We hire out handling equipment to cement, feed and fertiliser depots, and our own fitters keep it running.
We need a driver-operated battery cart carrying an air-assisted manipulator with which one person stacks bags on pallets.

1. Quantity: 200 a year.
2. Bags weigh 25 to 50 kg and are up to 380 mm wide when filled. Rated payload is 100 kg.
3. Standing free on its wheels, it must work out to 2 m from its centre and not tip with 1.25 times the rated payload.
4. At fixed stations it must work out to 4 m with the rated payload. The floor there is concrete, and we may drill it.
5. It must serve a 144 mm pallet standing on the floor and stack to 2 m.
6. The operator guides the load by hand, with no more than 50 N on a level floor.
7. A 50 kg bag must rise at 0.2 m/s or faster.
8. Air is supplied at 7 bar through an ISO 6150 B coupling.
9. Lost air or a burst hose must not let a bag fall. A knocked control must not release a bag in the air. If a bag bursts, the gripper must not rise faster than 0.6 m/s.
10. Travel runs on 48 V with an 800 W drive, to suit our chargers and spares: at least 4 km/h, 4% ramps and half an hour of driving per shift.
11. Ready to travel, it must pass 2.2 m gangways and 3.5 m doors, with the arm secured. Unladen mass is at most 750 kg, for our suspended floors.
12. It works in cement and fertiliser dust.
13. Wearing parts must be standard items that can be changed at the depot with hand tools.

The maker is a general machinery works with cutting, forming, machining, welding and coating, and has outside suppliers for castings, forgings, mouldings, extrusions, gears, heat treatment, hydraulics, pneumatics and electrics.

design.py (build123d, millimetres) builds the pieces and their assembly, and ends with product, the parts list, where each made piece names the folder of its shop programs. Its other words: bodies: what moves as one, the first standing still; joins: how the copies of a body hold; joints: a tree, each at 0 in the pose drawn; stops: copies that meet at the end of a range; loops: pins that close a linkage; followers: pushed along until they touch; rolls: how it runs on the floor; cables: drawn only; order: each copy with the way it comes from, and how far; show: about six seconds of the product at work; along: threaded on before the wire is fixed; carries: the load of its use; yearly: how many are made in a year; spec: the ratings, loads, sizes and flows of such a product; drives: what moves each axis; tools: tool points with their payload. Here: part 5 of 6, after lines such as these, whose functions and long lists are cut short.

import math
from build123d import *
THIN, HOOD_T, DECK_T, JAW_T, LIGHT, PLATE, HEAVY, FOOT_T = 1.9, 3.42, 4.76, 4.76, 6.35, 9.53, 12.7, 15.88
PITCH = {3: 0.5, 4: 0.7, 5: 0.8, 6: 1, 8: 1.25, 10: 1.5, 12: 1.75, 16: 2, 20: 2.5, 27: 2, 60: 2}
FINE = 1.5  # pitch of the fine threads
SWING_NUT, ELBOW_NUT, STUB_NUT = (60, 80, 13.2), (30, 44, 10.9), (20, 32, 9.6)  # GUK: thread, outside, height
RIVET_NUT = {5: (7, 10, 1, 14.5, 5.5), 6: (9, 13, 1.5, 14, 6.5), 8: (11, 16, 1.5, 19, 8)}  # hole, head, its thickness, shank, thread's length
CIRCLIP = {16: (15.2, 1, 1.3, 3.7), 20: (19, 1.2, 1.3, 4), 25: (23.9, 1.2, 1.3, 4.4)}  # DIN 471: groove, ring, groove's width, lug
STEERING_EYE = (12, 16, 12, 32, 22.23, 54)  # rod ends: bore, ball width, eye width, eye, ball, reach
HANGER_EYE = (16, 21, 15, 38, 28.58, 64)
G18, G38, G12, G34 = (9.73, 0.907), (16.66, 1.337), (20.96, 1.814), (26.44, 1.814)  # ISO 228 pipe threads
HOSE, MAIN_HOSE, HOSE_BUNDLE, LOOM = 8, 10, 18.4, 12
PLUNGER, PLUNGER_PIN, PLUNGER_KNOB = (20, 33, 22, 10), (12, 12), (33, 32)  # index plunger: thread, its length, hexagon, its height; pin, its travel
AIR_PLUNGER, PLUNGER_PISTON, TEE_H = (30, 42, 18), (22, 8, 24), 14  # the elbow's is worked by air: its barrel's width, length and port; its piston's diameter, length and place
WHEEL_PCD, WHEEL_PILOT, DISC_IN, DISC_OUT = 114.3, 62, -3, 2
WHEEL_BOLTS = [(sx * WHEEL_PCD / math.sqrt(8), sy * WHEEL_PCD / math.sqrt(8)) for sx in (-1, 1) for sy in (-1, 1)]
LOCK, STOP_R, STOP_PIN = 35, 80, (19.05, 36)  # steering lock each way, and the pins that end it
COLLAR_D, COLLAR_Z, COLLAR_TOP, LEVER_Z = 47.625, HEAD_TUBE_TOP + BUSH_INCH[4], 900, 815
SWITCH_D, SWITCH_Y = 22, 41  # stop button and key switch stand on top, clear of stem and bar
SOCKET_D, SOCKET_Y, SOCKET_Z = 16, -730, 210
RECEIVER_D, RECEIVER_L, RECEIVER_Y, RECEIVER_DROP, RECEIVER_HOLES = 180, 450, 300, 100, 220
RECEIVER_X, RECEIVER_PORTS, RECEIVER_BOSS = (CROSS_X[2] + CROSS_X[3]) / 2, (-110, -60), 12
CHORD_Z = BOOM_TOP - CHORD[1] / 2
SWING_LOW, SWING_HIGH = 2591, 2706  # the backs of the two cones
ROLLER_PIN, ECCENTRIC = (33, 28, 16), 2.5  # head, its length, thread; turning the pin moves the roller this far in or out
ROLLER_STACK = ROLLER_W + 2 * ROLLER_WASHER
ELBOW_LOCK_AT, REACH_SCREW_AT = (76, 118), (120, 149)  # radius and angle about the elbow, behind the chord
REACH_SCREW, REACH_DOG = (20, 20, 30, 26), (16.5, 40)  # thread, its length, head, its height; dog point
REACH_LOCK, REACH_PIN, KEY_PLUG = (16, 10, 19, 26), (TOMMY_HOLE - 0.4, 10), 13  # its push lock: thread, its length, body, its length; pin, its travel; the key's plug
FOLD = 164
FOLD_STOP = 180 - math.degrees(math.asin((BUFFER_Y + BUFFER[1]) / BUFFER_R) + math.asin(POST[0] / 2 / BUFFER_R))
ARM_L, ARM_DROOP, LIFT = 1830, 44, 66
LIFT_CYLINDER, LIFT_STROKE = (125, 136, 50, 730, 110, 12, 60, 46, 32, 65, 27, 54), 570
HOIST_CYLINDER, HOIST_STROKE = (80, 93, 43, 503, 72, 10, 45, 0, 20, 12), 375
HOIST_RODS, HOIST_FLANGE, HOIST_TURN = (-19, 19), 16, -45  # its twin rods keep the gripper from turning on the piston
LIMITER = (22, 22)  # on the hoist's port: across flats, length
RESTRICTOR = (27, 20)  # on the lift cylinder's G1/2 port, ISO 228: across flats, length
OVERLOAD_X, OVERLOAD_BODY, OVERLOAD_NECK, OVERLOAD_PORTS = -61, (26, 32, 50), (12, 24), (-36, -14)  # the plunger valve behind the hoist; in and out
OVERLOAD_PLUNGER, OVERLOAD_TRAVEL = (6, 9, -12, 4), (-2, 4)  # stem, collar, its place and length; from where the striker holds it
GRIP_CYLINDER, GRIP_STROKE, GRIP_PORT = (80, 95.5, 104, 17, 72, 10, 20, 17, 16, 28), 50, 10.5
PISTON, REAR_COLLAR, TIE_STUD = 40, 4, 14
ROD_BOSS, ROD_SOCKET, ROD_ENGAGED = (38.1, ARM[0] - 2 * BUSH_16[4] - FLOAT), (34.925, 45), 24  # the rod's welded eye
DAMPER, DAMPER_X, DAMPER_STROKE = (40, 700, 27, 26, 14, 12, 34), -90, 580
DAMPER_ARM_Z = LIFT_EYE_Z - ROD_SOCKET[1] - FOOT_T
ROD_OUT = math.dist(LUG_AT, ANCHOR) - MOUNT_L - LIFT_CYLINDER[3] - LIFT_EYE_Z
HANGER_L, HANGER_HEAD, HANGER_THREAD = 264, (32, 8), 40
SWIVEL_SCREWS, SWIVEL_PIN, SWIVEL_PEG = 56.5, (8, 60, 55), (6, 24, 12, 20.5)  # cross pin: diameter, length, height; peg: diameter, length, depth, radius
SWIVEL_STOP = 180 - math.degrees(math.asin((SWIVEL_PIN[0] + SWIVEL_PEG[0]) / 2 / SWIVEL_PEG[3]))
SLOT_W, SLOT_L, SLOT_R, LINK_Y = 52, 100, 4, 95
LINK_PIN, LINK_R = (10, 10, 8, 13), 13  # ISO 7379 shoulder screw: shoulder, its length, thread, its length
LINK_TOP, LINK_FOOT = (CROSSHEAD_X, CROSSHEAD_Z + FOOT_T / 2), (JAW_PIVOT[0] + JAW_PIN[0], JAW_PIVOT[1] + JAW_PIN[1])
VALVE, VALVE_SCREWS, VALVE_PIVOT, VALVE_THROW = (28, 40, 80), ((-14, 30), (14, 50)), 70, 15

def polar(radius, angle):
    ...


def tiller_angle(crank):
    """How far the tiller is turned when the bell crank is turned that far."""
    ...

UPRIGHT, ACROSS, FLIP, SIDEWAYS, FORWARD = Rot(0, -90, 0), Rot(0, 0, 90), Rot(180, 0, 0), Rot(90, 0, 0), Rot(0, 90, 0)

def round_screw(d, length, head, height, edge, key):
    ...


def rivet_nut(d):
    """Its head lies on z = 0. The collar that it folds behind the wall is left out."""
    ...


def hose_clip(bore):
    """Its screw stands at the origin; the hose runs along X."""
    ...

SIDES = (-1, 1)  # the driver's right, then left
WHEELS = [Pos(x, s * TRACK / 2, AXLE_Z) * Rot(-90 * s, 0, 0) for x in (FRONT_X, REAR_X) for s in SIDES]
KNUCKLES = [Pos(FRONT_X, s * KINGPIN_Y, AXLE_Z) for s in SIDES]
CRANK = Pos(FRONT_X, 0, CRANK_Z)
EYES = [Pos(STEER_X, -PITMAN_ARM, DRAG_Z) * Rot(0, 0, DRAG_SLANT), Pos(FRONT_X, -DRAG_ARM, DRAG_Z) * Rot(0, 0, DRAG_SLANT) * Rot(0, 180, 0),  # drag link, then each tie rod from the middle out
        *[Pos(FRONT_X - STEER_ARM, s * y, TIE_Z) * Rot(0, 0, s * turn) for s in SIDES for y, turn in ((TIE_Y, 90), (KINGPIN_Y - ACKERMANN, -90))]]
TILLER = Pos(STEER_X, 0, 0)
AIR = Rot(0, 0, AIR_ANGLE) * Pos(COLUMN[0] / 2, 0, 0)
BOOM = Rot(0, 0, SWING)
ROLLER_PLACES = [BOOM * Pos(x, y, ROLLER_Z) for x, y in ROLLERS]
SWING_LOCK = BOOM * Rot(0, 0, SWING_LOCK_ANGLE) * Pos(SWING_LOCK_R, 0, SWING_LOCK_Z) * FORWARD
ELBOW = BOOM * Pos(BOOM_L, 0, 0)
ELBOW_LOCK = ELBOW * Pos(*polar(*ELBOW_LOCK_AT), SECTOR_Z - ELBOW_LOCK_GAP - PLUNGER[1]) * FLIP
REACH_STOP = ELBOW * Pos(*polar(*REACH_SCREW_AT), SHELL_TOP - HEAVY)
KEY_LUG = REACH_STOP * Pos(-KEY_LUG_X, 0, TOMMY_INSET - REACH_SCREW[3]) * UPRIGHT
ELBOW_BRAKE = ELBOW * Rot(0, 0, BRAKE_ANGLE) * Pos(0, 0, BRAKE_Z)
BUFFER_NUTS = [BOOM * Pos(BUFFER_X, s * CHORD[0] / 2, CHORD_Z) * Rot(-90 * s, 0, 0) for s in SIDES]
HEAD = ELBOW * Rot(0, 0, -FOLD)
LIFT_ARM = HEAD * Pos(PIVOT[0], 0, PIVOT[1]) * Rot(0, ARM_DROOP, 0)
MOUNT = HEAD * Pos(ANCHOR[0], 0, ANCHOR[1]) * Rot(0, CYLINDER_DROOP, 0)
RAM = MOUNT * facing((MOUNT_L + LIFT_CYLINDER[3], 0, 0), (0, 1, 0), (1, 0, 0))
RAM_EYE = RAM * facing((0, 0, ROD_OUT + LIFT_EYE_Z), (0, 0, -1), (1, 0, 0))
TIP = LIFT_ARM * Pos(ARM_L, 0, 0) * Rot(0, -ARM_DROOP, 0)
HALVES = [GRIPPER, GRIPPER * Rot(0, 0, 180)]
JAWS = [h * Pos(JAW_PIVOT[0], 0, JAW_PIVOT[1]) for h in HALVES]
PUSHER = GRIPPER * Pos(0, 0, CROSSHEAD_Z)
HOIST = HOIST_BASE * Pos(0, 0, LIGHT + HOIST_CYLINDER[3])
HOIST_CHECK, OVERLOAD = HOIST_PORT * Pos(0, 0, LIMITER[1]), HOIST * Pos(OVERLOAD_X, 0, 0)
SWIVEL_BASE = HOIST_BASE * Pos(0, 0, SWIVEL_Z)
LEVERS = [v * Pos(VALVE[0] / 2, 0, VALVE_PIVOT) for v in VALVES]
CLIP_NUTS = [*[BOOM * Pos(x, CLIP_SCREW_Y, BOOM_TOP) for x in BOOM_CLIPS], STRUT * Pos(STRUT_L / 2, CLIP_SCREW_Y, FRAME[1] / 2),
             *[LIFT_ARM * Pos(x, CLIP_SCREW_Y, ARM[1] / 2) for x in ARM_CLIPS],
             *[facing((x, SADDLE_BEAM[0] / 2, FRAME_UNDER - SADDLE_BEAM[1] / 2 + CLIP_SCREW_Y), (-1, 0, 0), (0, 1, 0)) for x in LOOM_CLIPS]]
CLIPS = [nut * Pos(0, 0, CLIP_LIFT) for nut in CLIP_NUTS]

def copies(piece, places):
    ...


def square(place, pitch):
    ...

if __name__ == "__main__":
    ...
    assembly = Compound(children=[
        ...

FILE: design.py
        *copies(hose_clip(HOSE + 0.4), CLIPS[:4]),  # Hose clip
        *copies(hose_clip(HOSE_BUNDLE), CLIPS[4:7]),  # Bundle clip
        *copies(hose_clip(LOOM), CLIPS[7:]),  # Loom clip
        *copies(rivet_nut(5), CLIP_NUTS),  # Rivet nut 5
        *copies(round_screw(5, 20, 9.5, 2.75, 2.2, 3), [c * Pos(0, 0, 1.5) for c in CLIPS]),  # Clip screw
    ])


# ======== The product

def n(piece, *numbers):
    return [f"{piece}-{k}" for k in numbers]


def upto(piece, last, first=1):
    return n(piece, *range(first, last + 1))


def one(*pieces):
    return [f"{piece}-1" for piece in pieces]


def at(place, x=0, y=0, z=0):
    return [round(v, 3) for v in (place * Pos(x, y, z)).position]


def way(place, x=0, y=0, z=0):
    return [round(v, 6) for v in ((place * Pos(x, y, z)).position - place.position).normalized()]


def thread(male, d, start, end, pitch=None):
    return {"male": male, "d": d, "pitch": pitch or PITCH[d], "from": list(start), "to": list(end)}


def on_axis(male, d, z0, z1, pitch=None):
    return [thread(male, d, (0, 0, z0), (0, 0, z1), pitch)]


def cap_threads(size, front, port):
    face, out = (0, 1) if front else (-size[3], -1)
    z = face - out * size[2] / 2
    return [*[thread(False, size[5], at(p), at(p, z=-out * size[2])) for p in square(Pos(0, 0, face), size[4])],
            thread(False, port[0], (0, size[1] / 2, z), (0, size[1] / 2 - 10, z), port[1])]


def tie_threads(size):
    return [thread(True, size[5], at(p), at(p, z=out * TIE_STUD)) for z, out in ((-size[2], 1), (size[2] - size[3], -1)) for p in square(Pos(0, 0, z), size[4])]


def made(material, finish, *names):
    return {name: {"folder": name.lower().replace(" ", "_"), "material": material, "finish": finish} for name in names}


def unit(name, material, finish, grams, **more):
    return {"bought": name, "material": material, "finish": finish, "grams": grams, **more}


def join(how, first, *others):
    return [[first, other, how] for other in others]


def pairs(how, firsts, seconds):
    return [[a, b, how] for a, b in zip(firsts, seconds)]


def put(names, side=None, travel=100):
    names = [names] if isinstance(names, str) else names
    return {"put": names, "from": side, "travel": travel} if side else {"put": names}


def group(name, *steps):
    return {"group": name, "steps": list(steps)}


def hinge(name, on, moves, place, axis=(0, 0, 1), **more):
    return {"name": name, "type": "hinge", "on": on, "moves": moves, "at": at(place), "axis": way(place, *axis), **more}


def slide(name, on, moves, place, travel, **more):
    return {"name": name, "type": "slide", "on": on, "moves": moves, "at": at(place), "axis": way(place, z=1), "range": travel, **more}


def loop(first, second, place):
    return {"between": [first, second], "at": at(place), "axis": way(place, z=1)}


RED, S235, S355, C45, ALLOY = "#d01820 paint", "mild steel S235", "structural steel S355", "steel C45", "alloy steel 42CrMo4"
ABOVE, BELOW, AHEAD, BEHIND, LEFT, RIGHT = [0, 0, 1], [0, 0, -1], [1, 0, 0], [-1, 0, 0], [0, 1, 0], [0, -1, 0]
OUTWARD, INWARD, HAND = (RIGHT, LEFT), (LEFT, RIGHT), ("right", "left")
WHEEL = "wheel: tubeless industrial tyre 80/80-10, 382 x 80, 8 ply, 500 kg at 6.5 bar and 6 km/h, on a steel rim of that rating, 4 x 114.3"
AXLE_UNIT = "transaxle: brushless motor 48 V 800 W 1800 rpm with Hall sensors, 28:1 gearbox, differential, drum brakes, track 1600, axle load 1000 kg"
RAM_UNIT = "ISO 15552 air cylinder 125 x 570, cushioned, 8590 N at 7 bar"
DAMPER_UNIT = "hydraulic speed regulator 40 x 580, nose M27 x 2, pressure-compensated: free inward, holds the out stroke to 115 mm/s up to 9000 N"
HOIST_UNIT = "ISO 15552 twin-rod air cylinder 80 x 375, cushioned, non-rotating, low-friction seals, pulls 3078 N at 7 bar"
OVERLOAD_UNIT = "plunger valve 3/2, normally closed, spring return, 600 l/min either way, neck M12 x 1, push-in 8, 10 bar"
PUSHER_UNIT = "ISO 21287 compact air cylinder 80 x 50, male rod 7 mm longer, 3519 N at 7 bar"
SWING_PLUNGER = "index plunger M20 x 1.5, pin 12, with rest position"
ELBOW_PLUNGER = "pneumatic index plunger M20 x 1.5, pin 12, spring out, drawn back by air from 2 bar, port G1/8"
PUSH_LOCK = "keyed push lock M16 x 1.5, pin 7.6, travel 10"
AIR_STOP_UNIT = "mushroom valve 3/2, normally open, 22 mm, latching with twist release, with a tee on its outlet, push-in 8, 10 bar"
UNION_UNIT = "rotary air union G3/4, push-in 10 to 8, 10 bar"
LIFT_VALVE = "hand lever valve 5/3, exhaust centre, spring return, throttled exhausts, push-in 8, 10 bar"
JAW_VALVE = "hand lever valve 5/3, exhaust centre, spring return, push-in 8, 10 bar"
STOP_UNIT = "emergency stop button 22 mm, 30 mm head, twist release, 1 NC, 60 V 3 A"
KEY_UNIT = "key selector switch 22 mm with its key, 2 positions, 1 NO, 60 V 3 A"
SADDLE_UNIT = "wide foam saddle 300 x 225 with its bolted clamp for a 25.4 post"
SOCKET_UNIT = "charging socket GX16, 2 poles, 60 V 5 A, with its nut"
BEARING_STEEL, BRONZE = "bearing steel 100Cr6", "sintered bronze SINT-A50, oil-soaked"

PIECES = {
    **made(S235, RED, "Doubler", "Cross tube", "Side tube", "Front tube", "Head tube", "Seat tube", "Truss post", "Truss chord", "Front leg",
           "Rear leg", "Axle pad", "Axle beam", "Kingpin boss", "Box back", "Box tub", "Box cover", "Battery frame", "Hold down", "Deck sheet", "Steering gusset", "Stop pin",
           "Drag link", "Tie rod", "Steering shaft", "Stem collar", "Stem", "Handlebar", "Console", "Console end", "Foot plate", "Column pipe", "Column gusset", "Head disc",
           "Drop cap", "Post cap", "Anchor pad", "Hood", "Hood end", "Cylinder seat", "Guide bar", "Handle", "Cross bar", "Valve plate", "Jaw", "Jaw hub", "Jaw lug", "Jaw link"),
    **made(S355, RED, "Rail", "Column beam", "Rear tube", "Saddle beam", "Yoke", "Steering arm", "Bell crank", "Pitman arm", "Stub axle", "Crank pin",
           "Column head", "Spindle", "Boom hub", "Boom chord", "Elbow housing", "Drop post", "Boom brace", "Roller plate", "Lower sleeve",
           "Upper sleeve", "Head rail", "Head post", "Head strut", "Pivot lug", "Anchor lug", "Arm tube", "Arm boss", "Arm lug", "Tip cheek", "Rod boss", "Rod socket",
           "Hub shell", "Elbow shell", "Lock plate", "Lock lug", "Stop plate", "Sector", "Hood beam"),
    **made(S355, "blackened steel", "Crosshead"),
    **made(S355, "zinc steel", "Seat post"),
    **made(S235, "zinc steel", "Hub spacer", "Roller washer", "Tip spacer", "Elbow washer"),
    **made(C45, "blackened steel", "Wheel hub", "Swivel housing", "Seal ring", "Jaw shaft"),
    **made(ALLOY, RED, "Roller", "Elbow pin", "Pivot pin", "Anchor pin", "Arm pin", "Kingpin", "Roller pin", "Reach screw"),
    **made(ALLOY, "zinc steel", "Hanger"),
    **made("acetal (POM)", "black plastic", "Hub cap"),
    **made(S235, RED, "Anchor sleeve", "Key lug", "Guard", "Guard lug"),
    **made(S355, RED, "Brake collar", "Brake lug", "Buffer lug"),
    **made(S355, "blackened steel", "Damper plate", "Damper arm", "Overload plate", "Striker"),
    **{name: {"bought": size} for name, size in {
        "Axle bolt": "ISO4017 M10x25", "Wheel bolt": "ISO4017 M10x16", "Eye bolt": "ISO4017 M12x35", "Seat bolt": "ISO4017 M8x45", "Set screw": "ISO4026 M6x6", "Foot bolt": "ISO4017 M20x65",
        "Seat nut": "ISO7040 M8", "Foot nut": "ISO7040 M20", "Thin nut 12": "ISO4035 M12", "Thin nut 16": "ISO4035 M16x1.5", "Receiver screw": "ISO4762 M6x20",
        "Eye washer": "ISO7089 M12", "Foot washer": "ISO7089 M20", "Sheet screw": "TAPPING 4.2x9.5", "Bracket screw": "ISO4762 M6x10", "Mount screw": "ISO4762 M12x30",
        "Cylinder screw": "ISO4762 M8x25", "Valve screw": "ISO4762 M4x35", "Shaft screw": "ISO7380 M8x20", "Clip screw": "ISO7380 M5x20", "Cap screw": "ISO7380 M3x8",
        "Hoist screw": "ISO4762 M10x40", "Crosshead screw": "ISO4762 M10x30", "Roller nut": "ISO4032 M16x1.5", "Thin nut 20": "ISO4035 M20x1.5",
        "Brake bolt": "ISO4017 M10x80", "Brake nut": "ISO4032 M10", "Brake washer": "ISO7089 M10", "Damper nut": "ISO7040 M12", "Overload screw": "ISO7380 M10x20",
        "Overload nut": "ISO4035 M12x1", "Guard screw": "ISO7380 M6x12",
        "Inner ring": "BEARING 6205", "Outer ring": "BEARING 6205"}.items()},
    "Battery bolt": unit("battery hold-down bolt M6 x 180, hexagon head", "steel", "zinc steel", 42, threads=on_axis(True, 6, -150, -180)),
    "Link screw": unit("shoulder screw 10 x 10, M8, ISO 7379, 12.9", "alloy steel", "blackened steel", 20, threads=on_axis(True, LINK_PIN[2], 0, -LINK_PIN[3])),
    "Swing nut": unit("self-locking slotted nut GUK M60x2", "steel", "zinc steel", 190, threads=on_axis(False, SWING_NUT[0], 0, SWING_NUT[2])),
    "Elbow nut": unit("self-locking slotted nut GUK M30x1.5", "steel", "blackened steel", 60, threads=on_axis(False, ELBOW_NUT[0], 0, ELBOW_NUT[2], FINE)),
    "Stub nut": unit("self-locking slotted nut GUK M20x1.5", "steel", "zinc steel", 28, threads=on_axis(False, STUB_NUT[0], 0, STUB_NUT[2], FINE)),
    **{f"Rivet nut {d}": unit(f"blind rivet nut M{d}, flat head, sheet {wall}, steel", "steel", "zinc steel", grams, threads=on_axis(False, d, RIVET_NUT[d][4] - RIVET_NUT[d][3], -RIVET_NUT[d][3]))
       for d, wall, grams in ((5, "3-5.5", 2.2), (6, "0.5-3", 4.3), (8, "3-5.5", 7.3))},
    "O ring": {"bought": "ORING 36x2.5", "material": "rubber NBR"},
    **{f"Circlip {d}": unit(f"shaft circlip DIN 471 {d} x {CIRCLIP[d][1]}", "spring steel", "blackened steel", grams, flexible=True) for d, grams in ((16, 0.8), (20, 1.3), (25, 1.8))},
    "Bush 16": unit("flanged sintered bush 16 x 22 x 16, flange 28 x 3", BRONZE, "bronze", 24),
    "Bush 20": unit("flanged sintered bush 20 x 26 x 20, flange 32 x 3", BRONZE, "bronze", 34),
    "Bush 25": unit("flanged sintered bush 25 x 32 x 25, flange 39 x 3.5", BRONZE, "bronze", 61),
    "Steering bush": unit("flanged sintered bush for a 1 inch shaft, 25.5 x 32 x 25, flange 39 x 3.5", BRONZE, "bronze", 58),
    "Swing cup": unit("taper roller bearing 32013, 65 x 100 x 23", BEARING_STEEL, "ground steel", 195),
    "Swing cone": unit("taper roller bearing 32013, 65 x 100 x 23", BEARING_STEEL, "ground steel", 435),
    "Elbow cup": unit("taper roller bearing 32008, 40 x 68 x 19", BEARING_STEEL, "ground steel", 89),
    "Elbow cone": unit("taper roller bearing 32008, 40 x 68 x 19", BEARING_STEEL, "ground steel", 181),
    "Thrust seat": unit("single-direction thrust ball bearing 51104, ISO 104", BEARING_STEEL, "ground steel", 14),
    "Thrust race": unit("single-direction thrust ball bearing 51104, ISO 104", BEARING_STEEL, "ground steel", 25),
    "Roller inner ring": unit("sealed ball bearing 6305-2RS, 25 x 62 x 17", BEARING_STEEL, "ground steel", 75),
    "Roller outer ring": unit("sealed ball bearing 6305-2RS, 25 x 62 x 17", BEARING_STEEL, "ground steel", 155),
    "Swing seal": unit("rotary shaft seal 80 x 100 x 10, type A, nbr", "rubber NBR", "black rubber", 62),
    "Elbow seal": unit("rotary shaft seal 50 x 68 x 8, type A, nbr", "rubber NBR", "black rubber", 28),
    "Grease nipple": unit("grease nipple DIN 71412 A, M6", "steel", "zinc steel", 2, threads=on_axis(True, 6, 0, -5)),
    "Steering eye": unit("rod end POS 12, ISO 12240-4, male M12", "steel", "zinc steel", 59, threads=[thread(True, 12, (21, 0, 0), (STEERING_EYE[5], 0, 0))]),
    "Steering ball": unit("rod end POS 12, ISO 12240-4, male M12", BEARING_STEEL, "chrome", 26),
    "Hanger eye": unit("rod end PHS 16, ISO 12240-4, female M16 x 1.5", "steel", "zinc steel", 157, threads=[thread(False, 16, (HANGER_EYE[5], 0, 0), (HANGER_EYE[5] - 28, 0, 0), FINE)]),
    "Hanger ball": unit("rod end PHS 16, ISO 12240-4, female M16 x 1.5", BEARING_STEEL, "chrome", 53),
    "Rod nut": unit("piston rod nut M27 x 2, 13.5 high", "steel", "zinc steel", 95, threads=on_axis(False, LIFT_CYLINDER[10], 0, 13.5)),
    "Fold buffer": unit("rubber buffer 40 x 40, one stud M8 x 20", "rubber NR", "dark red rubber", 82, threads=on_axis(True, 8, 0, -20)),
    "Reach buffer": unit("polyurethane buffer 25 x 20, 92 Shore A, one stud M8 x 10", "polyurethane rubber", "dark red rubber", 24, threads=on_axis(True, 8, 0, -10)),
    "Reach lock": unit(PUSH_LOCK, "brass", "chrome", 40, threads=on_axis(True, REACH_LOCK[0], 0, -REACH_LOCK[1], FINE)),
    "Reach lock pin": unit(PUSH_LOCK, "hardened steel", "chrome", 30),
    "Brake lining": unit("woven brake lining 3 x 16, 175 long, friction 0.35 on steel", "woven lining", "dark grey plastic", 12),
    "Brake spring": unit("die spring ISO 10243, medium, 20 x 10, free length 32, 72.6 N/mm", "spring steel", "dark blue paint", 28),
    "Swing lock": unit(SWING_PLUNGER, "steel", "blackened steel", 66, threads=on_axis(True, PLUNGER[0], 0, -PLUNGER[1], FINE)),
    "Swing lock pin": unit(SWING_PLUNGER, "hardened steel", "black plastic", 66),
    "Elbow lock": unit(ELBOW_PLUNGER, "steel", "blackened steel", 260,
                       threads=[*on_axis(True, PLUNGER[0], 0, -PLUNGER[1], FINE), thread(False, G18[0], *[(0, y - AIR_PLUNGER[0] / 2, AIR_PLUNGER[2]) for y in (0, 7)], G18[1])]),
    "Elbow lock pin": unit(ELBOW_PLUNGER, "hardened steel", "ground steel", 85),
    "Lock tee": unit("push-in branch tee G1/8, hose 8, 10 bar", "brass", "nickel", 24, threads=on_axis(True, G18[0], 0, -6, G18[1])),
    "Swivel pin": unit("hardened dowel pin ISO 8734, 8 m6 x 60", "hardened steel", "blackened steel", 24),
    "Swivel peg": unit("hardened dowel pin ISO 8734, 6 m6 x 24", "hardened steel", "blackened steel", 5),
    "Tube plug": unit("ribbed plug for tube 38 x 38 x 2.5", "LDPE", "black plastic", 8),
    "Truss plug": unit("ribbed plug for tube 38 x 38 x 2.5, red", "LDPE", "#d01820 plastic", 8),
    "Rail plug": unit("ribbed plug for tube 76 x 51 x 3, red", "LDPE", "#d01820 plastic", 17),
    "Beam plug": unit("ribbed plug for tube 64 x 38 x 3, red", "LDPE", "#d01820 plastic", 11),
    "Handle plug": unit("ribbed plug for tube dia. 22 x 2, red", "LDPE", "#d01820 plastic", 3),
    "Stem plug": unit("ribbed plug for tube dia. 38 x 2", "LDPE", "black plastic", 7),
    "Dust cap": unit("ribbed rubber hub cap for a 52 bore", "rubber NBR", "black rubber", 18),
    "Hose clip": unit("P-clip 8 mm, band 12 wide, M5", "PA6", "black plastic", 1),
    "Bundle clip": unit("P-clip 18 mm, band 12 wide, M5", "PA6", "black plastic", 2),
    "Loom clip": unit("P-clip 12 mm, band 12 wide, M5", "PA6", "black plastic", 1.5),
    "Hose bush": unit("ribbed rubber bush for a 50 mm hole, 42 inside, 12 long", "rubber EPDM", "black rubber", 12),
    "Grommet": unit("rubber grommet for a 20 mm hole, 20 x 12, 5 mm panel", "rubber EPDM", "black rubber", 4),
    "Gripper strap": unit("lashing strap 25 x 2000 with cam buckle and two S-hooks, 250 daN", "polyester webbing", "dark blue plastic", 300),
    "Cable grommet": unit("rubber grommet for a 20 mm hole, 12 inside, 2 mm sheet", "rubber EPDM", "black rubber", 3),
    "Hood grommet": unit("rubber grommet for a 20 mm hole, 12 inside, 3.5 mm sheet", "rubber EPDM", "black rubber", 3.5),
    "Tyre": unit(WHEEL, "rubber NR", "#2c2c34 rubber", 2700),
    "Rim": unit(WHEEL, "steel", "#a4a8bc paint", 2900),
    "Transaxle": unit(AXLE_UNIT, "steel", "#28282c paint", 14000),
    "Drive motor": unit(AXLE_UNIT, "aluminium", "#28282c paint", 4800),
    "Half shaft": unit(AXLE_UNIT, "steel", "#303034 paint", 4400, threads=[thread(False, 10, (x, y, DISC_IN), (x, y, DISC_IN - 14)) for x, y in WHEEL_BOLTS]),
    "Saddle": unit(SADDLE_UNIT, "polyurethane foam on a steel pan", "#2c3a54 plastic", 930),
    "Saddle clamp": unit(SADDLE_UNIT, "steel", "blackened steel", 170),
    "Grip": unit("handlebar grip 22.2 x 115", "rubber", "black rubber", 60),
    "Throttle": unit("twist throttle 22.2 with Hall sensor, 5 V, and its clamp", "PA6", "black plastic", 130),
    "Reverse switch": unit("handlebar forward and reverse switch 22.2, 5 V, with its clamp", "PA6", "black plastic", 50),
    "Brake lever": unit("brake lever 22.2 with parking latch, cut-out switch 5 V, and its clamp", "aluminium", "#707888 paint", 140),
    "Clamping lever": unit("adjustable clamping lever M8 x 45, lever 65 mm", "zinc", "black plastic", 90, threads=on_axis(True, 8, 0, -45)),
    "Key switch": unit(KEY_UNIT, "zinc", "chrome", 30, threads=on_axis(True, SWITCH_D, 0, -13, 1)),
    "Key": unit(KEY_UNIT, "brass", "chrome", 20),
    "Key contacts": unit(KEY_UNIT, "PA6", "black plastic", 20, threads=on_axis(False, SWITCH_D, -THIN, -13.5, 1)),
    "Stop button": unit(STOP_UNIT, "PA6", "black plastic", 12, threads=on_axis(True, SWITCH_D, 0, -13, 1)),
    "Stop head": unit(STOP_UNIT, "PA6", "red plastic", 12),
    "Stop contacts": unit(STOP_UNIT, "PA6", "black plastic", 20, threads=on_axis(False, SWITCH_D, -THIN, -13.5, 1)),
    "Controller": unit("brushless motor controller 48 V 800 W, 35 A peak, with throttle, reverse and brake inputs; no start with the throttle open", "aluminium", "anodised aluminium", 520),
    "Contactor": unit("DC contactor 48 V coil, 50 A, with a second pair of coil terminals", "PA6", "black plastic", 260),
    "Breaker": unit("push-pull DC circuit breaker 60 V 40 A for a panel, with a 3 A fuse for the control circuit", "PA6", "light grey plastic", 140),
    "Charging socket": unit(SOCKET_UNIT, "zinc", "chrome", 12, threads=on_axis(True, SOCKET_D, 0, -16, 1)),
    "Socket nut": unit(SOCKET_UNIT, "brass", "chrome", 3, threads=on_axis(False, SOCKET_D, 0, 2.5, 1)),
    "Battery": unit("sealed lead battery 6-DZM-20, 12 V 20 Ah", "lead and ABS", "dark green plastic", 6400),
    "Frame foam": unit("self-adhesive foam tape 9 x 3, 970 long", "foam", "black rubber", 4),
    "Bar foam": unit("self-adhesive foam tape 25 x 3, 305 long", "foam", "black rubber", 3),
    "Service unit": unit("air service unit G3/8: ISO 6150 B plug, filter-regulator 0 to 8 bar with gauge, check valve, lockable venting shut-off", "aluminium", "light grey paint", 750),
    "Receiver": unit("air receiver 10 l, 11 bar, with feet, drain, safety valve, push-in inlet and G3/8 outlet", "steel", "#28282c paint", 6200,
                     threads=[thread(False, G38[0], *[(RECEIVER_PORTS[1], y - RECEIVER_D / 2 - RECEIVER_BOSS, 0) for y in (0, 10)], G38[1])]),
    "Dump valve": unit("solenoid dump valve 3/2, normally closed, G3/8, 48 V 5 W, with silencer, push-in 10, 10 bar", "aluminium", "dark grey paint", 260, threads=on_axis(True, G38[0], 0, -8, G38[1])),
    "Union stem": unit(UNION_UNIT, "brass", "nickel", 130, threads=on_axis(True, G34[0], 0, -14, G34[1])),
    "Union body": unit(UNION_UNIT, "aluminium", "dark grey paint", 80),
    "Lift front cap": unit(RAM_UNIT, "aluminium", "#202430 paint", 1600, threads=cap_threads(LIFT_CYLINDER, True, G12)),
    "Lift barrel": unit(RAM_UNIT, "aluminium", "anodised aluminium", 6500, threads=tie_threads(LIFT_CYLINDER)),
    "Lift rear cap": unit(RAM_UNIT, "aluminium", "#202430 paint", 1500, threads=cap_threads(LIFT_CYLINDER, False, G12)),
    "Lift rod": unit(RAM_UNIT, "chromed steel C45", "chrome", 5700, threads=on_axis(True, LIFT_CYLINDER[10], LIFT_CYLINDER[9], LIFT_CYLINDER[9] + LIFT_CYLINDER[11])),
    "Rear mount": unit("ISO 15552 MP4 rear eye for 125 bore, with a dry bush for a 25 mm pin", "aluminium", "#202430 paint", 1260),
    "Lift restrictor": unit("one-way restrictor G1/2, male to female, fixed orifice 2 mm, 240 l/min in at 7 bar, free return flow, 10 bar", "aluminium", "#202430 paint", 30,
                            threads=[*on_axis(True, G12[0], 0, -8, G12[1]), *on_axis(False, G12[0], RESTRICTOR[1], RESTRICTOR[1] - 12, G12[1])]),
    "Holding valve": unit("pilot-operated check valve G1/2 with throttle and manual bleed, push-in 8, 10 bar", "aluminium", "grey paint", 110, threads=on_axis(True, G12[0], 0, -8, G12[1])),
    "Lift silencer": unit("sintered silencer G1/2", "brass", "bronze", 40, threads=on_axis(True, G12[0], 0, -8, G12[1])),
    "Damper": unit(DAMPER_UNIT, "steel", "anodised aluminium", 2100, threads=on_axis(True, DAMPER[2], 0, DAMPER[3])),
    "Damper rod": unit(DAMPER_UNIT, "chromed steel C45", "chrome", 950, threads=on_axis(True, DAMPER[5], DAMPER_ARM_Z, DAMPER_ARM_Z + DAMPER[6])),
    "Hoist front cap": unit(HOIST_UNIT, "aluminium", "anodised aluminium", 720, threads=cap_threads(HOIST_CYLINDER, True, G38)),
    "Hoist barrel": unit(HOIST_UNIT, "aluminium", "anodised aluminium", 2400, threads=tie_threads(HOIST_CYLINDER)),
    "Hoist rear cap": unit(HOIST_UNIT, "aluminium", "anodised aluminium", 700, threads=cap_threads(HOIST_CYLINDER, False, G38)),
    "Hoist rod": unit(HOIST_UNIT, "chromed steel C45", "chrome", 3000, threads=[thread(False, 8, at(p), at(p, z=HOIST_FLANGE)) for p in square(Pos(0, 0, HOIST_CYLINDER[9]), SWIVEL_SCREWS)]),
    "Hoist check": unit("pilot-operated check valve G3/8 with throttle, manual bleed and 0.5 mm gauge port, line and pilot teed, push-in 8, 10 bar", "aluminium", "dark blue paint", 140,
                        threads=on_axis(True, G38[0], 0, -8, G38[1])),
    "Hoist limiter": unit("in-line pressure limiter G3/8, preset and sealed at 3.5 bar, relieving, free return flow, 10 bar", "aluminium", "dark blue paint", 45,
                          threads=[*on_axis(True, G38[0], 0, -8, G38[1]), *on_axis(False, G38[0], LIMITER[1], LIMITER[1] - 10, G38[1])]),
    "Overload valve": unit(OVERLOAD_UNIT, "aluminium", "anodised aluminium", 130, threads=on_axis(True, OVERLOAD_NECK[0], 0, OVERLOAD_NECK[1], 1)),
    "Overload plunger": unit(OVERLOAD_UNIT, "stainless steel", "stainless steel", 12),
    "Hoist silencer": unit("sintered silencer G3/8", "brass", "nickel", 25, threads=on_axis(True, G38[0], 0, -8, G38[1])),
    "Grip barrel": unit(PUSHER_UNIT, "aluminium", "anodised aluminium", 1230,
                        threads=[*[thread(False, GRIP_CYLINDER[5], at(p), at(p, z=-GRIP_CYLINDER[3])) for p in square(Location(), GRIP_CYLINDER[4])],
                                 *[thread(False, G18[0], *[(0, GRIP_CYLINDER[1] / 2 - y, z) for y in (0, 10)], G18[1]) for z in (-GRIP_PORT, GRIP_PORT - GRIP_CYLINDER[2])]]),
    "Grip rod": unit(PUSHER_UNIT, "chromed steel C45", "chrome", 510, threads=on_axis(True, GRIP_CYLINDER[8], GRIP_CYLINDER[7], GRIP_CYLINDER[7] + GRIP_CYLINDER[9], FINE)),
    "Grip check": unit("double pilot-operated check valve G1/8 with throttle and manual bleed, push-in 8, 10 bar", "aluminium", "grey paint", 120, threads=on_axis(True, G18[0], 0, -8, G18[1])),
    "Grip throttle": unit("one-way flow control elbow G1/8, push-in 8", "brass", "dark blue plastic", 30, threads=on_axis(True, G18[0], 0, -8, G18[1])),
    "Release valve": unit("diaphragm-piloted valve 3/2, normally open, set and sealed to shut at 0.5 bar, with a spring-return override button, push-in 8, 10 bar", "aluminium", "anodised aluminium", 160),
    "Air stop head": unit(AIR_STOP_UNIT, "PA6", "red plastic", 24, threads=on_axis(True, SWITCH_D, 0, -13, 1)),
    "Air stop valve": unit(AIR_STOP_UNIT, "aluminium", "anodised aluminium", 95, threads=on_axis(False, SWITCH_D, -DECK_T, -13.5, 1)),
    "Lift valve": unit(LIFT_VALVE, "aluminium", "anodised aluminium", 260),
    "Lift lever": unit(LIFT_VALVE, "steel", "black plastic", 25),
    "Jaw valve": unit(JAW_VALVE, "aluminium", "anodised aluminium", 240),
    "Jaw lever": unit(JAW_VALVE, "steel", "black plastic", 25),
}

PIECES["Rod socket"]["threads"] = on_axis(False, LIFT_CYLINDER[10], ROD_BOSS[0] / 2, ROD_SOCKET[1])
PIECES["Hanger"]["threads"] = on_axis(True, HANGER_EYE[0], HANGER_L - HANGER_THREAD, HANGER_L, FINE)
PIECES["Hood beam"]["threads"] = on_axis(False, GRIP_CYLINDER[8], 0, HEAVY, FINE)
PIECES["Reach screw"]["threads"] = on_axis(True, REACH_SCREW[0], 3.15, REACH_SCREW[1], FINE)
PIECES["Roller pin"]["threads"] = on_axis(True, ROLLER_PIN[2], ROLLER_STACK + HEAVY, ROLLER_STACK + HEAVY + 18.5, FINE)
PIECES["Stop plate"]["threads"] = [thread(False, PLUNGER[0], (*polar(*spot), 0), (*polar(*spot), HEAVY), FINE) for spot in (ELBOW_LOCK_AT, REACH_SCREW_AT)]


def eye_pin(*numbers):
    """What a plate carries of each of its rod ends."""
    return [copy for k in numbers for copy in (f"Steering ball-{k}", f"Eye washer-{k}", f"Eye bolt-{k}", f"Thin nut 12-{k + 6}")]


def wheel(k):
    return [f"Tyre-{k}", f"Rim-{k}", *upto("Wheel bolt", 4 * k, 4 * k - 3)]


def both(k):
    return 2 * k - 1, 2 * k


TWO = (1, 2)
WHEEL_NAMES = [f"{end} {hand} wheel" for end in ("front", "rear") for hand in HAND]
BODIES = {
    "cart": n("Rail", 1, 2),
    # Key, stop button, throttle, reverse rocker and brake lever move inside their bought units; here they ride with the tiller
    "tiller": [*one("Steering shaft", "Pitman arm", "Stem collar", "Stem", "Stem plug", "Handlebar", "Clamping lever", "Console", "Key switch", "Key", "Key contacts", "Stop button",
                    "Stop head", "Stop contacts", "Brake lever", "Throttle", "Reverse switch", "Grip"), *n("Console end", 1, 2), *eye_pin(1)],
    "drag link": ["Drag link-1", *n("Steering eye", 1, 2), *n("Thin nut 12", 1, 2)],
    "bell crank": [*one("Bell crank", "Crank pin"), *n("Stop pin", 1, 2), "Circlip 20-3", *eye_pin(2, 3, 5)],
    **{f"{hand} tie rod": [f"Tie rod-{k}", *n("Steering eye", *both(k + 1)), *n("Thin nut 12", *both(k + 1))] for k, hand in zip(TWO, HAND)},
    **{f"{hand} knuckle": [*[f"{piece}-{k}" for piece in ("Yoke", "Stub axle", "Steering arm", "Kingpin", "Circlip 20", "Hub spacer", "Stub nut")], *n("Inner ring", *both(k)),
                           *eye_pin(2 * k + 2)] for k, hand in zip(TWO, HAND)},
    **{WHEEL_NAMES[k - 1]: [*wheel(k), f"Wheel hub-{k}", f"Dust cap-{k}", *n("Outer ring", *both(k))] for k in TWO},
    **{WHEEL_NAMES[k + 1]: [*wheel(k + 2), f"Half shaft-{k}"] for k in TWO},
    "boom": [*one("Boom chord", "Hub shell", "Boom hub", "Elbow shell", "Elbow housing", "Drop cap", "Drop post", "Boom brace", "Roller plate", "Lock plate", "Lock lug", "Stop plate",
                  "Swing lock", "Elbow lock", "Thin nut 20", "Swing seal", "Hub cap", "O ring", "Union body", "Lock tee", "Key lug", "Reach lock", "Brake lug", "Brake collar", "Brake lining",
                  "Brake spring", "Brake bolt", "Brake nut"), *n("Brake washer", 1, 2), *upto("Cap screw", 3), *upto("Rivet nut 5", 3),
             *[f"{piece}-{k}" for piece in ("Swing cup", "Grease nipple", "Roller pin", "Roller nut", "Rivet nut 8", "Fold buffer", "Elbow cup", "Elbow seal") for k in TWO],
             *upto("Roller washer", 4), *upto("Roller inner ring", 4), *n("Hub spacer", 3, 4), *upto("Hose clip", 3), *upto("Clip screw", 3)],
    "swing lock": ["Swing lock pin-1"],
    "elbow lock": ["Elbow lock pin-1"],
    "reach screw": ["Reach screw-1"],
    "reach lock": ["Reach lock pin-1"],
    **{f"{hand} roller": [f"Roller-{k}", *n("Roller outer ring", *both(k))] for k, hand in zip(TWO, HAND)},
    "head frame": [*one("Head post", "Post cap", "Head strut", "Lower sleeve", "Upper sleeve", "Sector", "Buffer lug", "Reach buffer", "Elbow pin", "Elbow washer", "Elbow nut", "Set screw",
                        "Anchor pin"),
                   *[f"{piece}-{k}" for piece in ("Elbow cone", "Seal ring", "Head rail", "Pivot lug", "Anchor pad", "Anchor lug") for k in TWO],
                   "Pivot pin-1", *n("Circlip 25", 1, 2), "Hose clip-4", "Rivet nut 5-4", "Clip screw-4"],
    "lift arm": [*one("Arm tube", "Arm boss", "Hanger ball"), *upto("Bundle clip", 3), *upto("Rivet nut 5", 7, 5), *upto("Clip screw", 7, 5), *n("Beam plug", 3, 4),
                 *[f"{piece}-{k}" for piece in ("Bush 25", "Arm lug", "Tip cheek", "Arm pin", "Circlip 16", "Tip spacer") for k in TWO]],
    "lift cylinder": [*one("Lift barrel", "Lift front cap", "Lift rear cap", "Rear mount", "Lift restrictor", "Holding valve", "Lift silencer", "Damper plate", "Damper"), "Rod nut-2", *upto("Mount screw", 6)],
    "lift rod": [*one("Lift rod", "Rod nut", "Rod socket", "Rod boss", "Damper arm", "Damper rod", "Damper nut"), *n("Bush 16", 5, 6)],
    "hanger": one("Hanger", "Hanger eye", "Thin nut 16", "Thrust race", "Swivel pin"),
    "hoist rod": [*one("Hoist rod", "Swivel housing", "Thrust seat", "Swivel peg", "Striker"), "Bush 20-7", *upto("Cylinder screw", 4)],
    # The air stop's head moves inside its bought unit; here it rides with the gripper
    "gripper": [*one("Hood", "Cylinder seat", "Hood beam", "Handle", "Cross bar", "Valve plate", "Hoist front cap", "Hoist barrel", "Hoist rear cap", "Hoist check", "Hoist silencer",
                     "Grip rod", "Lift valve", "Jaw valve", "Release valve", "Air stop head", "Air stop valve", "Hoist limiter", "Overload plate", "Overload valve", "Overload nut", "Guard"),
                "Thin nut 16-2", *upto("Hoist screw", 4), *upto("Shaft screw", 4), *upto("Valve screw", 6), *upto("Guard lug", 4), *upto("Guard screw", 4),
                *[f"{piece}-{k}" for piece in ("Hood end", "Guide bar", "Handle plug", "Hood grommet", "Jaw shaft", "Overload screw") for k in TWO]],
    "overload plunger": ["Overload plunger-1"],
    "crosshead": [*one("Crosshead", "Grip barrel", "Grip check", "Grip throttle"), *upto("Crosshead screw", 4), *n("Link screw", 1, 2)],
    **{f"link {k}": [f"Jaw link-{k}"] for k in TWO},
    **{f"jaw {k}": [f"Jaw-{k}", f"Jaw hub-{k}", f"Jaw lug-{k}", *n("Bush 16", *both(k)), f"Link screw-{k + 2}"] for k in TWO},
    "lift lever": ["Lift lever-1"],
    "jaw lever": ["Jaw lever-1"],
}

JOINS = [  # welds are MIG; screws that have no locking nut are set with threadlocker; pins float between head and circlip
    # Chassis
    *[j for k in TWO for j in (
        *join("weld", f"Rail-{k}", *n("Column beam", 1, 2), *upto("Cross tube", 4), f"Rear tube-{k}", *upto("Truss post", 3 * k, 3 * k - 2), f"Front leg-{k}", f"Rear leg-{k}"),
        *join("weld", f"Side tube-{k}", *upto("Cross tube", 4), "Front tube-1", f"Rear tube-{k}"),
        *join("weld", f"Truss chord-{k}", *upto("Truss post", 3 * k, 3 * k - 2), *n("Anchor sleeve", *both(k))),
        *join("weld", f"Deck sheet-{k}", f"Side tube-{k}", "Front tube-1", f"Rear tube-{k}", *upto("Cross tube", 4), "Doubler-1", f"Steering gusset-{k}"),
        *join("weld", f"Rear leg-{k}", f"Axle pad-{k}"))],
    *join("weld", "Deck sheet-1", "Deck sheet-2"),
    *join("press", "Doubler-1", "Hose bush-1"),
    *pairs("glue", one("Battery frame", "Hold down"), one("Frame foam", "Bar foam")),
    *join("weld", "Doubler-1", *n("Column beam", 1, 2)),
    *join("weld", "Saddle beam-1", *n("Rear tube", 1, 2), "Cross tube-1", "Head tube-1", "Seat tube-1"),
    *join("weld", "Head tube-1", *n("Rear tube", 1, 2), *n("Steering gusset", 1, 2)),
    *join("weld", "Axle beam-1", *n("Front leg", 1, 2), *upto("Kingpin boss", 3)),
    *join("weld", "Box back-1", "Rail-1", "Box tub-1"),
    *join("weld", "Box tub-1", "Side tube-1", "Battery frame-1"),
    *pairs("press", upto("Tube plug", 4), ["Rear tube-1", "Rear tube-2", "Front tube-1", "Front tube-1"]),
    *pairs("press", upto("Truss plug", 4) + upto("Rail plug", 4) + upto("Beam plug", 4), n("Truss chord", 1, 1, 2, 2) + n("Rail", 1, 1, 2, 2) + n("Saddle beam", 1, 1) + n("Arm tube", 1, 1)),
    *pairs("crimp", upto("Rivet nut 6", 4) + n("Rivet nut 8", 1, 2), n("Cross tube", 3, 3, 4, 4) + n("Boom chord", 1, 1)),
    *pairs("crimp", upto("Rivet nut 5", 9), n("Boom chord", 1, 1, 1) + n("Head strut", 1) + n("Arm tube", 1, 1, 1) + n("Saddle beam", 1, 1)),
    # Steering and wheels
    *pairs("press", upto("Bush 20", 7), [*n("Kingpin boss", 1, 1, 2, 2, 3, 3), "Swivel housing-1"]),
    *[j for k in TWO for j in (*join("weld", f"Yoke-{k}", f"Stub axle-{k}", f"Steering arm-{k}"),
                               *join("press", f"Wheel hub-{k}", *n("Outer ring", *both(k)), f"Dust cap-{k}"))],
    *join("weld", "Bell crank-1", "Crank pin-1", *n("Stop pin", 1, 2)),
    *join("press", "Head tube-1", *n("Steering bush", 1, 2)),
    *join("weld", "Steering shaft-1", "Pitman arm-1"),
    *join("weld", "Stem-1", "Stem collar-1", "Handlebar-1", "Console-1"),
    *join("weld", "Console-1", *n("Console end", 1, 2)),
    *join("press", "Stem-1", "Stem plug-1"),
    *join("clamp", "Handlebar-1", *one("Brake lever", "Throttle", "Reverse switch")),
    *join("press", "Handlebar-1", "Grip-1"),
    *join("clamp", "Seat post-1", "Saddle clamp-1"),
    # Column and boom
    *join("weld", "Column pipe-1", "Foot plate-1", *upto("Column gusset", 4), "Column head-1"),
    *join("weld", "Foot plate-1", *upto("Column gusset", 4)),
    *join("weld", "Head disc-1", "Column head-1", "Spindle-1"),
    *join("snap", "Column pipe-1", "Grommet-1"),
    *join("press", "Column pipe-1", "Gripper strap-1"),  # its buckle draws it tight
    *join("snap", "Box back-1", *upto("Cable grommet", 3)),
    *join("weld", "Boom chord-1", *one("Hub shell", "Elbow shell", "Drop cap")),
    *join("weld", "Drop post-1", *one("Drop cap", "Boom brace", "Roller plate", "Lock plate")),
    *join("weld", "Lock plate-1", "Lock lug-1"),
    *join("weld", "Elbow shell-1", *one("Boom brace", "Stop plate", "Brake lug")),
    *join("weld", "Stop plate-1", "Key lug-1"),
    *join("glue", "Brake collar-1", "Brake lining-1"),
    *pairs("glue", one("Hub shell", "Elbow shell"), one("Boom hub", "Elbow housing")),  # gap-filling retaining compound; the collars bear the weight
    *join("press", "Boom hub-1", *n("Swing cup", 1, 2), "Swing seal-1"),
    *[j for k in TWO for j in join("press", f"Roller-{k}", *n("Roller outer ring", *both(k)))],
    *join("press", "Elbow housing-1", *n("Elbow cup", 1, 2), *n("Elbow seal", 1, 2)),
    # Head frame, lift arm and gripper
    *pairs("weld", n("Head rail", 1, 2), one("Lower sleeve", "Upper sleeve")),  # on a mandrel
    *join("weld", "Sector-1", *one("Upper sleeve", "Buffer lug")),
    *join("weld", "Head post-1", *n("Head rail", 1, 2), *one("Post cap", "Head strut"), *n("Pivot lug", 1, 2), *n("Anchor pad", 1, 2)),
    *pairs("weld", n("Anchor pad", 1, 2), n("Anchor lug", 1, 2)),
    *join("weld", "Rod boss-1", "Rod socket-1"),
    *join("press", "Rod boss-1", *n("Bush 16", 5, 6)),
    *join("weld", "Head strut-1", "Head rail-2"),
    *join("weld", "Arm tube-1", "Arm boss-1", *n("Arm lug", 1, 2), *n("Tip cheek", 1, 2)),
    *join("press", "Arm boss-1", *n("Bush 25", 1, 2)),
    *join("press", "Hanger-1", "Thrust race-1", "Swivel pin-1"),
    *join("press", "Swivel housing-1", "Swivel peg-1"),
    *join("weld", "Hood-1", *n("Hood end", 1, 2), "Cylinder seat-1", "Hood beam-1"),
    *join("snap", "Hood-1", *n("Hood grommet", 1, 2)),
    *[j for k in TWO for j in (*join("weld", f"Hood end-{k}", f"Guide bar-{k}", *n("Guard lug", k, k + 2), "Handle-1"),
                               *join("weld", f"Jaw-{k}", f"Jaw hub-{k}", f"Jaw lug-{k}"),
                               *join("press", f"Jaw hub-{k}", *n("Bush 16", *both(k))))],
    *join("press", "Handle-1", *n("Handle plug", 1, 2)),
    *join("weld", "Cross bar-1", *one("Handle", "Valve plate")),
]

REACH_OUT = 360 * (REACH_SCREW[1] + REACH_DOG[1]) / FINE
JOINTS = [  # swing and elbow are pushed by hand; as drawn, both travel locks are in
    hinge("swing", "cart", "boom", BOOM * Pos(0, 0, SWING_LOW), after={"swing lock": PLUNGER_PIN[1], "lift": 40, "hang": 40}),
    # On its wheels the elbow opens by UNFOLD, up to the reach screw. The key that frees that screw is to be given out only when the four floor studs are in their sleeves; nothing enforces this yet
    hinge("elbow", "boom", "head frame", ELBOW * Pos(0, 0, CHORD_Z), range=[FOLD - FOLD_STOP, FOLD + FOLD_STOP], holds_by=one("Brake lining", "Lower sleeve"),
          after={"elbow lock": PLUNGER_PIN[1], "reach lock": REACH_PIN[1], "reach screw": REACH_OUT}),
    hinge("reach screw", "boom", "reach screw", REACH_STOP * FLIP, type="screw", pitch=FINE, range=[0, REACH_OUT], comes_out=True, after={"reach lock": REACH_PIN[1]}),
    slide("reach lock", "boom", "reach lock", KEY_LUG, [0, REACH_PIN[1]], holds_by=one("Reach lock", "Reach lock pin")),
    # The swing's pin is pulled from the deck and turned to rest. The elbow's stays out while the air is on; with the air shut off for travel, it drops in when the arm is folded
    *[slide(f"{name} lock", "boom", f"{name} lock", place, [0, PLUNGER_PIN[1]], holds_by=one(f"{name.title()} lock", f"{name.title()} lock pin"))
      for name, place in (("swing", SWING_LOCK), ("elbow", ELBOW_LOCK))],
    hinge("lift", "head frame", "lift arm", LIFT_ARM, (0, -1, 0), range=[0, LIFT]),
    hinge("cylinder tilt", "head frame", "lift cylinder", MOUNT, (0, -1, 0)),
    slide("lift stroke", "lift cylinder", "lift rod", RAM, [-ROD_OUT, LIFT_STROKE - ROD_OUT]),
    hinge("hang", "lift arm", "hanger", TIP, (0, 1, 0), slack=True),  # the rod end also leans 13 degrees to either side
    hinge("swivel", "hanger", "hoist rod", SWIVEL_BASE, range=[-SWIVEL_STOP, SWIVEL_STOP]),
    slide("hoist", "hoist rod", "gripper", HOIST * FLIP, [0, HOIST_STROKE], after={"lift": 40, "hang": 40}),  # over the deck, but for the 50 that sets the jaws down for their strap; beside it, they go down to a pallet on the floor
    slide("overload plunger", "gripper", "overload plunger", OVERLOAD, list(OVERLOAD_TRAVEL)),
    slide("grip", "gripper", "crosshead", PUSHER * FLIP, [0, GRIP_STROKE]),
    *[hinge(f"link {k}", "crosshead", f"link {k}", half * Pos(LINK_TOP[0], -LINK_Y, LINK_TOP[1]), (0, 1, 0)) for k, half in zip(TWO, HALVES)],
    *[hinge(f"jaw {k}", "gripper", f"jaw {k}", jaw, (0, 1, 0)) for k, jaw in zip(TWO, JAWS)],
    # Each lever is held upright by the centring spring inside its valve
    *[hinge(f"{name} lever", "gripper", f"{name} lever", lever, (1, 0, 0), range=[-VALVE_THROW, VALVE_THROW], holds_by=[f"{name.title()} valve-1", f"{name.title()} lever-1"])
      for name, lever in zip(("lift", "jaw"), LEVERS)],
    *[hinge(f"{hand} roller", "boom", f"{hand} roller", place) for hand, place in zip(HAND, ROLLER_PLACES)],
    hinge("steer", "cart", "tiller", TILLER * Pos(0, 0, COLLAR_Z), range=[tiller_angle(-LOCK), tiller_angle(LOCK)]),
    hinge("drag link", "tiller", "drag link", EYES[0]),  # the steering's rod ends are balls that turn about the upright
    hinge("bell crank", "cart", "bell crank", CRANK),
    *[hinge(f"{hand} tie rod", "bell crank", f"{hand} tie rod", eye) for hand, eye in zip(HAND, EYES[2::2])],
    *[hinge(f"{hand} kingpin", "cart", f"{hand} knuckle", knuckle) for hand, knuckle in zip(HAND, KNUCKLES)],
    *[hinge(name, on, name, Pos(place.position), (0, 1, 0)) for name, on, place in zip(WHEEL_NAMES, ("right knuckle", "left knuckle", "cart", "cart"), WHEELS)],
]

LOOPS = [
    loop("lift rod", "lift arm", RAM_EYE),
    *[loop(f"link {k}", f"jaw {k}", half * Pos(LINK_FOOT[0], -LINK_Y, LINK_FOOT[1]) * SIDEWAYS) for k, half in zip(TWO, HALVES)],
    loop("drag link", "bell crank", EYES[1]),
    *[loop(f"{hand} tie rod", f"{hand} knuckle", eye) for hand, eye in zip(HAND, EYES[3::2])],
]

STOPS_MET = [{"joint": joint, "at": value, "between": list(between)} for joint, value, *between in (
    ("elbow", FOLD - FOLD_STOP, "Fold buffer-1", "Head post-1"), ("elbow", FOLD + FOLD_STOP, "Fold buffer-2", "Head post-1"),
    ("swivel", -SWIVEL_STOP, "Swivel pin-1", "Swivel peg-1"), ("swivel", SWIVEL_STOP, "Swivel pin-1", "Swivel peg-1"),
    ("hoist", 0, "Hoist rod-1", "Hoist rear cap-1"), ("hoist", HOIST_STROKE, "Hoist rod-1", "Hoist front cap-1"),
    ("grip", 0, "Grip rod-1", "Grip barrel-1"), ("grip", GRIP_STROKE, "Grip rod-1", "Grip barrel-1"),
    ("steer", tiller_angle(-LOCK), "Stop pin-2", "Axle beam-1"), ("steer", tiller_angle(LOCK), "Stop pin-1", "Axle beam-1"))]


# ---- Order of assembly

def from_side(names, place, axis=(0, 0, 1), travel=100):
    return put(names, way(place, *axis), travel)


def each(piece, places, first=1, axis=(0, 0, 1), travel=100):
    return [from_side(f"{piece}-{k}", place, axis, travel) for k, place in enumerate(places, first)]


def moved(names, place, *moves):
    """Its way out in straight moves, along the axes of place."""
    return {"put": [names] if isinstance(names, str) else names, "path": [[b - a for a, b in zip(at(place), at(place, *move))] for move in moves]}


def bearing(k, side):
    return put([f"Inner ring-{k}", f"Outer ring-{k}"], side, 80)


def linkage(name, tube, first, side):
    """A steering link with a rod end and a lock nut in each end, hung from its two plates."""
    ends, places = (first, first + 1), EYES[first - 1:first + 1]
    return [*[group(f"rod end {k}", put(n("Steering eye", k) + n("Steering ball", k)), from_side(f"Thin nut 12-{k}", e, (1, 0, 0), 40)) for k, e in zip(ends, places)],
            group(name, put(tube), *[from_side(f"@rod end {k}", e, (-1, 0, 0), 40) for k, e in zip(ends, places)]),
            put(n("Eye washer", *ends), side, 100), put(f"@{name}", side, 100),
            *[from_side(f"Eye bolt-{k}", e, (0, 0, -1), 40) for k, e in zip(ends, places)],
            *[moved(f"Thin nut 12-{k + 6}", e, (0, 0, 7.05), (-60, 0, 0)) for k, e in zip(ends, places)]]


ACROSS_HEAD, BEHIND_HEAD = way(HEAD, y=1), way(HEAD, y=-1)
# Chassis, column, boom, head frame and hood are welded and painted, the boom's shells bored and the bush seats reamed, before a bought part goes in; the steps leave that pause out
CHASSIS_STEPS = [
    put("Rail-1"), put(n("Column beam", 1, 2), LEFT), put("Rail-2", LEFT), put("Doubler-1", ABOVE), put(upto("Cross tube", 4), ABOVE), put(n("Side tube", 1, 2), ABOVE),
    put("Front tube-1", ABOVE), put("Saddle beam-1", BELOW), put("Head tube-1", ABOVE, 250), put(n("Rear tube", 1, 2), ABOVE, 400), put("Seat tube-1", ABOVE),
    put(upto("Truss post", 6), BELOW), put(n("Truss chord", 1, 2), BELOW), put(upto("Anchor sleeve", 4), BELOW),
    put(n("Front leg", 1, 2) + n("Rear leg", 1, 2), BELOW), put(n("Axle pad", 1, 2), BELOW),
    put("Axle beam-1", BELOW), put(upto("Kingpin boss", 3), BELOW), put("Box back-1", RIGHT, 300), put("Box tub-1", RIGHT, 300), moved("Battery frame-1", Location(), (0, 0, 5), (0, -250, 0)),
    *[put(f"Deck sheet-{k}", ABOVE, 400) for k in TWO], put(n("Steering gusset", 1, 2), ABOVE, 400),
    put(n("Tube plug", 1, 3), RIGHT, 30), put(n("Tube plug", 2, 4), LEFT, 30),
    *[put([*n("Truss plug", k, k + 2), *n("Rail plug", k, k + 2), f"Beam plug-{k}"], side, 20) for k, side in zip(TWO, (BEHIND, AHEAD))],
    put([*upto("Rivet nut 6", 4), "Hose bush-1"], BELOW, 20), put(n("Rivet nut 5", 8, 9), LEFT, 20),
    put(n("Bush 20", 1, 3, 5), BELOW, 30), put(n("Bush 20", 2, 4, 6), ABOVE, 30), put("Steering bush-1", BELOW, 30), put("Steering bush-2", ABOVE, 30),
]
RUNNING_STEPS = [
    group("receiver", put("Receiver-1"), put("Dump valve-1", RIGHT, 20)), put("@receiver", BELOW, 250), put(upto("Receiver screw", 4), BELOW, 250),
    group("steering shaft", put("Steering shaft-1"), put("Pitman arm-1", BELOW, 30)), put("@steering shaft", BELOW, 650),
    *[step for k, out, inward in zip(TWO, OUTWARD, INWARD) for step in (
        group(f"knuckle {k}", put(f"Yoke-{k}"), put(f"Stub axle-{k}", out, 30), put(f"Steering arm-{k}", BEHIND, 30)),
        put(f"@knuckle {k}", out, 100), put(f"Kingpin-{k}", ABOVE, 110), put(f"Circlip 20-{k}", BELOW, 20),
        group(f"hub {k}", put(f"Wheel hub-{k}"), bearing(2 * k - 1, inward), put(f"Hub spacer-{k}", out, 80), bearing(2 * k, out)),
        put(f"@hub {k}", out, 100), put(f"Stub nut-{k}", out, 40), put(f"Dust cap-{k}", out, 30))],
    group("crank", put("Bell crank-1"), put("Crank pin-1", ABOVE, 110), put(n("Stop pin", 1, 2), BELOW, 30)),
    moved("@crank", CRANK, (0, 0, 90), (300, 0, 0)), put("Circlip 20-3", BELOW, 20),
    group("handlebar", put("Stem-1"), put("Stem collar-1", BELOW, 30), put("Handlebar-1", RIGHT, 400), put("Console-1", AHEAD, 30), put("Console end-1", RIGHT, 20),
          put("Console end-2", LEFT, 20), put("Stem plug-1", ABOVE, 20)),
    put("@handlebar", ABOVE, 120), put("Clamping lever-1", BEHIND, 60),
    *linkage("drag link", "Drag link-1", 1, RIGHT), *linkage("right tie rod", "Tie rod-1", 3, BELOW), *linkage("left tie rod", "Tie rod-2", 5, BELOW),
    put([*one("Transaxle", "Drive motor"), *n("Half shaft", 1, 2)], BELOW, 250), put(upto("Axle bolt", 8), BELOW, 120),
    *[step for k, out in enumerate(OUTWARD * 2, 1) for step in (put(wheel(k)[:2], out, 120), put(wheel(k)[2:], out, 40))],
    put(one("Key switch", "Key"), ABOVE, 30), put("Key contacts-1", BELOW, 70), put(one("Stop button", "Stop head"), ABOVE, 30), put("Stop contacts-1", BELOW, 70),
    put("Brake lever-1", RIGHT, 200), put("Throttle-1", RIGHT, 200), put("Reverse switch-1", LEFT, 200), put("Grip-1", LEFT, 150),
    put("Seat post-1", ABOVE, 150), put("Seat bolt-1", RIGHT, 60), put("Seat nut-1", LEFT, 30), put(one("Saddle", "Saddle clamp"), ABOVE, 60),
    put(upto("Cable grommet", 3), RIGHT, 300), put(one("Controller", "Contactor", "Breaker"), RIGHT, 300), put(upto("Sheet screw", 6), RIGHT, 300),
    put("Charging socket-1", BEHIND, 30), moved("Socket nut-1", Location(), (30, 0, 0), (0, -200, 0)),
    moved("Frame foam-1", Location(), (0, 0, 6), (0, -250, 0)), moved(upto("Battery", 4), Location(), (0, 0, 12), (0, -250, 0)),
    group("hold down", put("Hold down-1"), put("Bar foam-1", BELOW, 10)), moved("@hold down", Location(), (0, 0, 12), (0, -150, 0)), put(n("Battery bolt", 1, 2), BELOW, 190),
    put("Box cover-1", RIGHT, 50), put(n("Sheet screw", 7, 8), BEHIND, 20), put(n("Sheet screw", 9, 10), AHEAD, 20),
]
COLUMN_STEPS = [
    group("spindle", put("Head disc-1"), put("Spindle-1", ABOVE, 40)),
    group("column", put("Foot plate-1"), put("Column pipe-1", ABOVE), *each("Column gusset", [Rot(0, 0, 90 * k) for k in range(4)], axis=(1, 0, 0)), put("Column head-1", ABOVE),
          put("@spindle", ABOVE)),
    put("@column", ABOVE), put(upto("Foot washer", 8), ABOVE, 30), put(upto("Foot bolt", 8), ABOVE, 80), put(upto("Foot nut", 8), BELOW, 130),
    put("Gripper strap-1", ABOVE, 1800),
    *[from_side(names, AIR, (1, 0, 0)) for names in ("Grommet-1", "Service unit-1", n("Bracket screw", 1, 2))],
    group("hub", put("Boom hub-1"), put(["Swing cup-1", "Swing cone-1"], BELOW, 60), put("Swing seal-1", BELOW, 30), put("Swing cup-2", ABOVE, 60)),
    group("elbow housing", put("Elbow housing-1"), *[put([f"Elbow cup-{k}", f"Elbow cone-{k}"], side, 60) for k, side in zip(TWO, (BELOW, ABOVE))],
          put("Elbow seal-1", BELOW, 30), put("Elbow seal-2", ABOVE, 30), put("Seal ring-1", BELOW, 30), put("Seal ring-2", ABOVE, 30)),
    group("stop plate", put("Stop plate-1"), put("Key lug-1", BELOW, 30)),
    group("boom", put("Boom chord-1"), from_side("Hub shell-1", BOOM, (-1, 0, 0)), put("Drop cap-1", BELOW), put("Drop post-1", BELOW), from_side("Boom brace-1", BOOM, (1, 0, 0)),
          from_side("Elbow shell-1", BOOM, (1, 0, 0)), put("@stop plate", ABOVE, 40), from_side("Brake lug-1", ELBOW_BRAKE, (1, 0, 0), 30),
          put("Lock plate-1", BELOW), put("Lock lug-1", ABOVE, 30), put("Roller plate-1", BELOW),
          put("@hub", BELOW, 170), put("@elbow housing", ABOVE, 220), from_side(n("Grease nipple", 1, 2), BOOM, (0, 1, 0), 20),
          *each("Rivet nut 8", BUFFER_NUTS, travel=25), *each("Fold buffer", BUFFER_NUTS, travel=25)),
    put("@boom", ABOVE, 550), put("Swing cone-2", ABOVE, 60), put("Swing nut-1", ABOVE, 50),
    group("hub cap", put("Hub cap-1"), {"put": ["O ring-1"], "in_place": "opened"}), put("@hub cap", ABOVE, 30), put(upto("Cap screw", 3), ABOVE, 20), put(one("Union stem", "Union body"), ABOVE, 50),
    *[step for k, s, place in zip(TWO, SIDES, ROLLER_PLACES) for step in (
        group(f"roller {k}", put(f"Roller-{k}"), put([f"Roller inner ring-{2 * k - 1}", f"Roller outer ring-{2 * k - 1}"], BELOW, 80), put(f"Hub spacer-{k + 2}", ABOVE, 60), put([f"Roller inner ring-{2 * k}", f"Roller outer ring-{2 * k}"], ABOVE, 80)), from_side(f"@roller {k}", place, (0, s, 0)),
        from_side(n("Roller washer", *both(k)), place, (0, s, 0)), put(f"Roller pin-{k}", ABOVE, 120), put(f"Roller nut-{k}", BELOW, 30))],
    from_side(one("Swing lock", "Swing lock pin"), SWING_LOCK, travel=60),
]
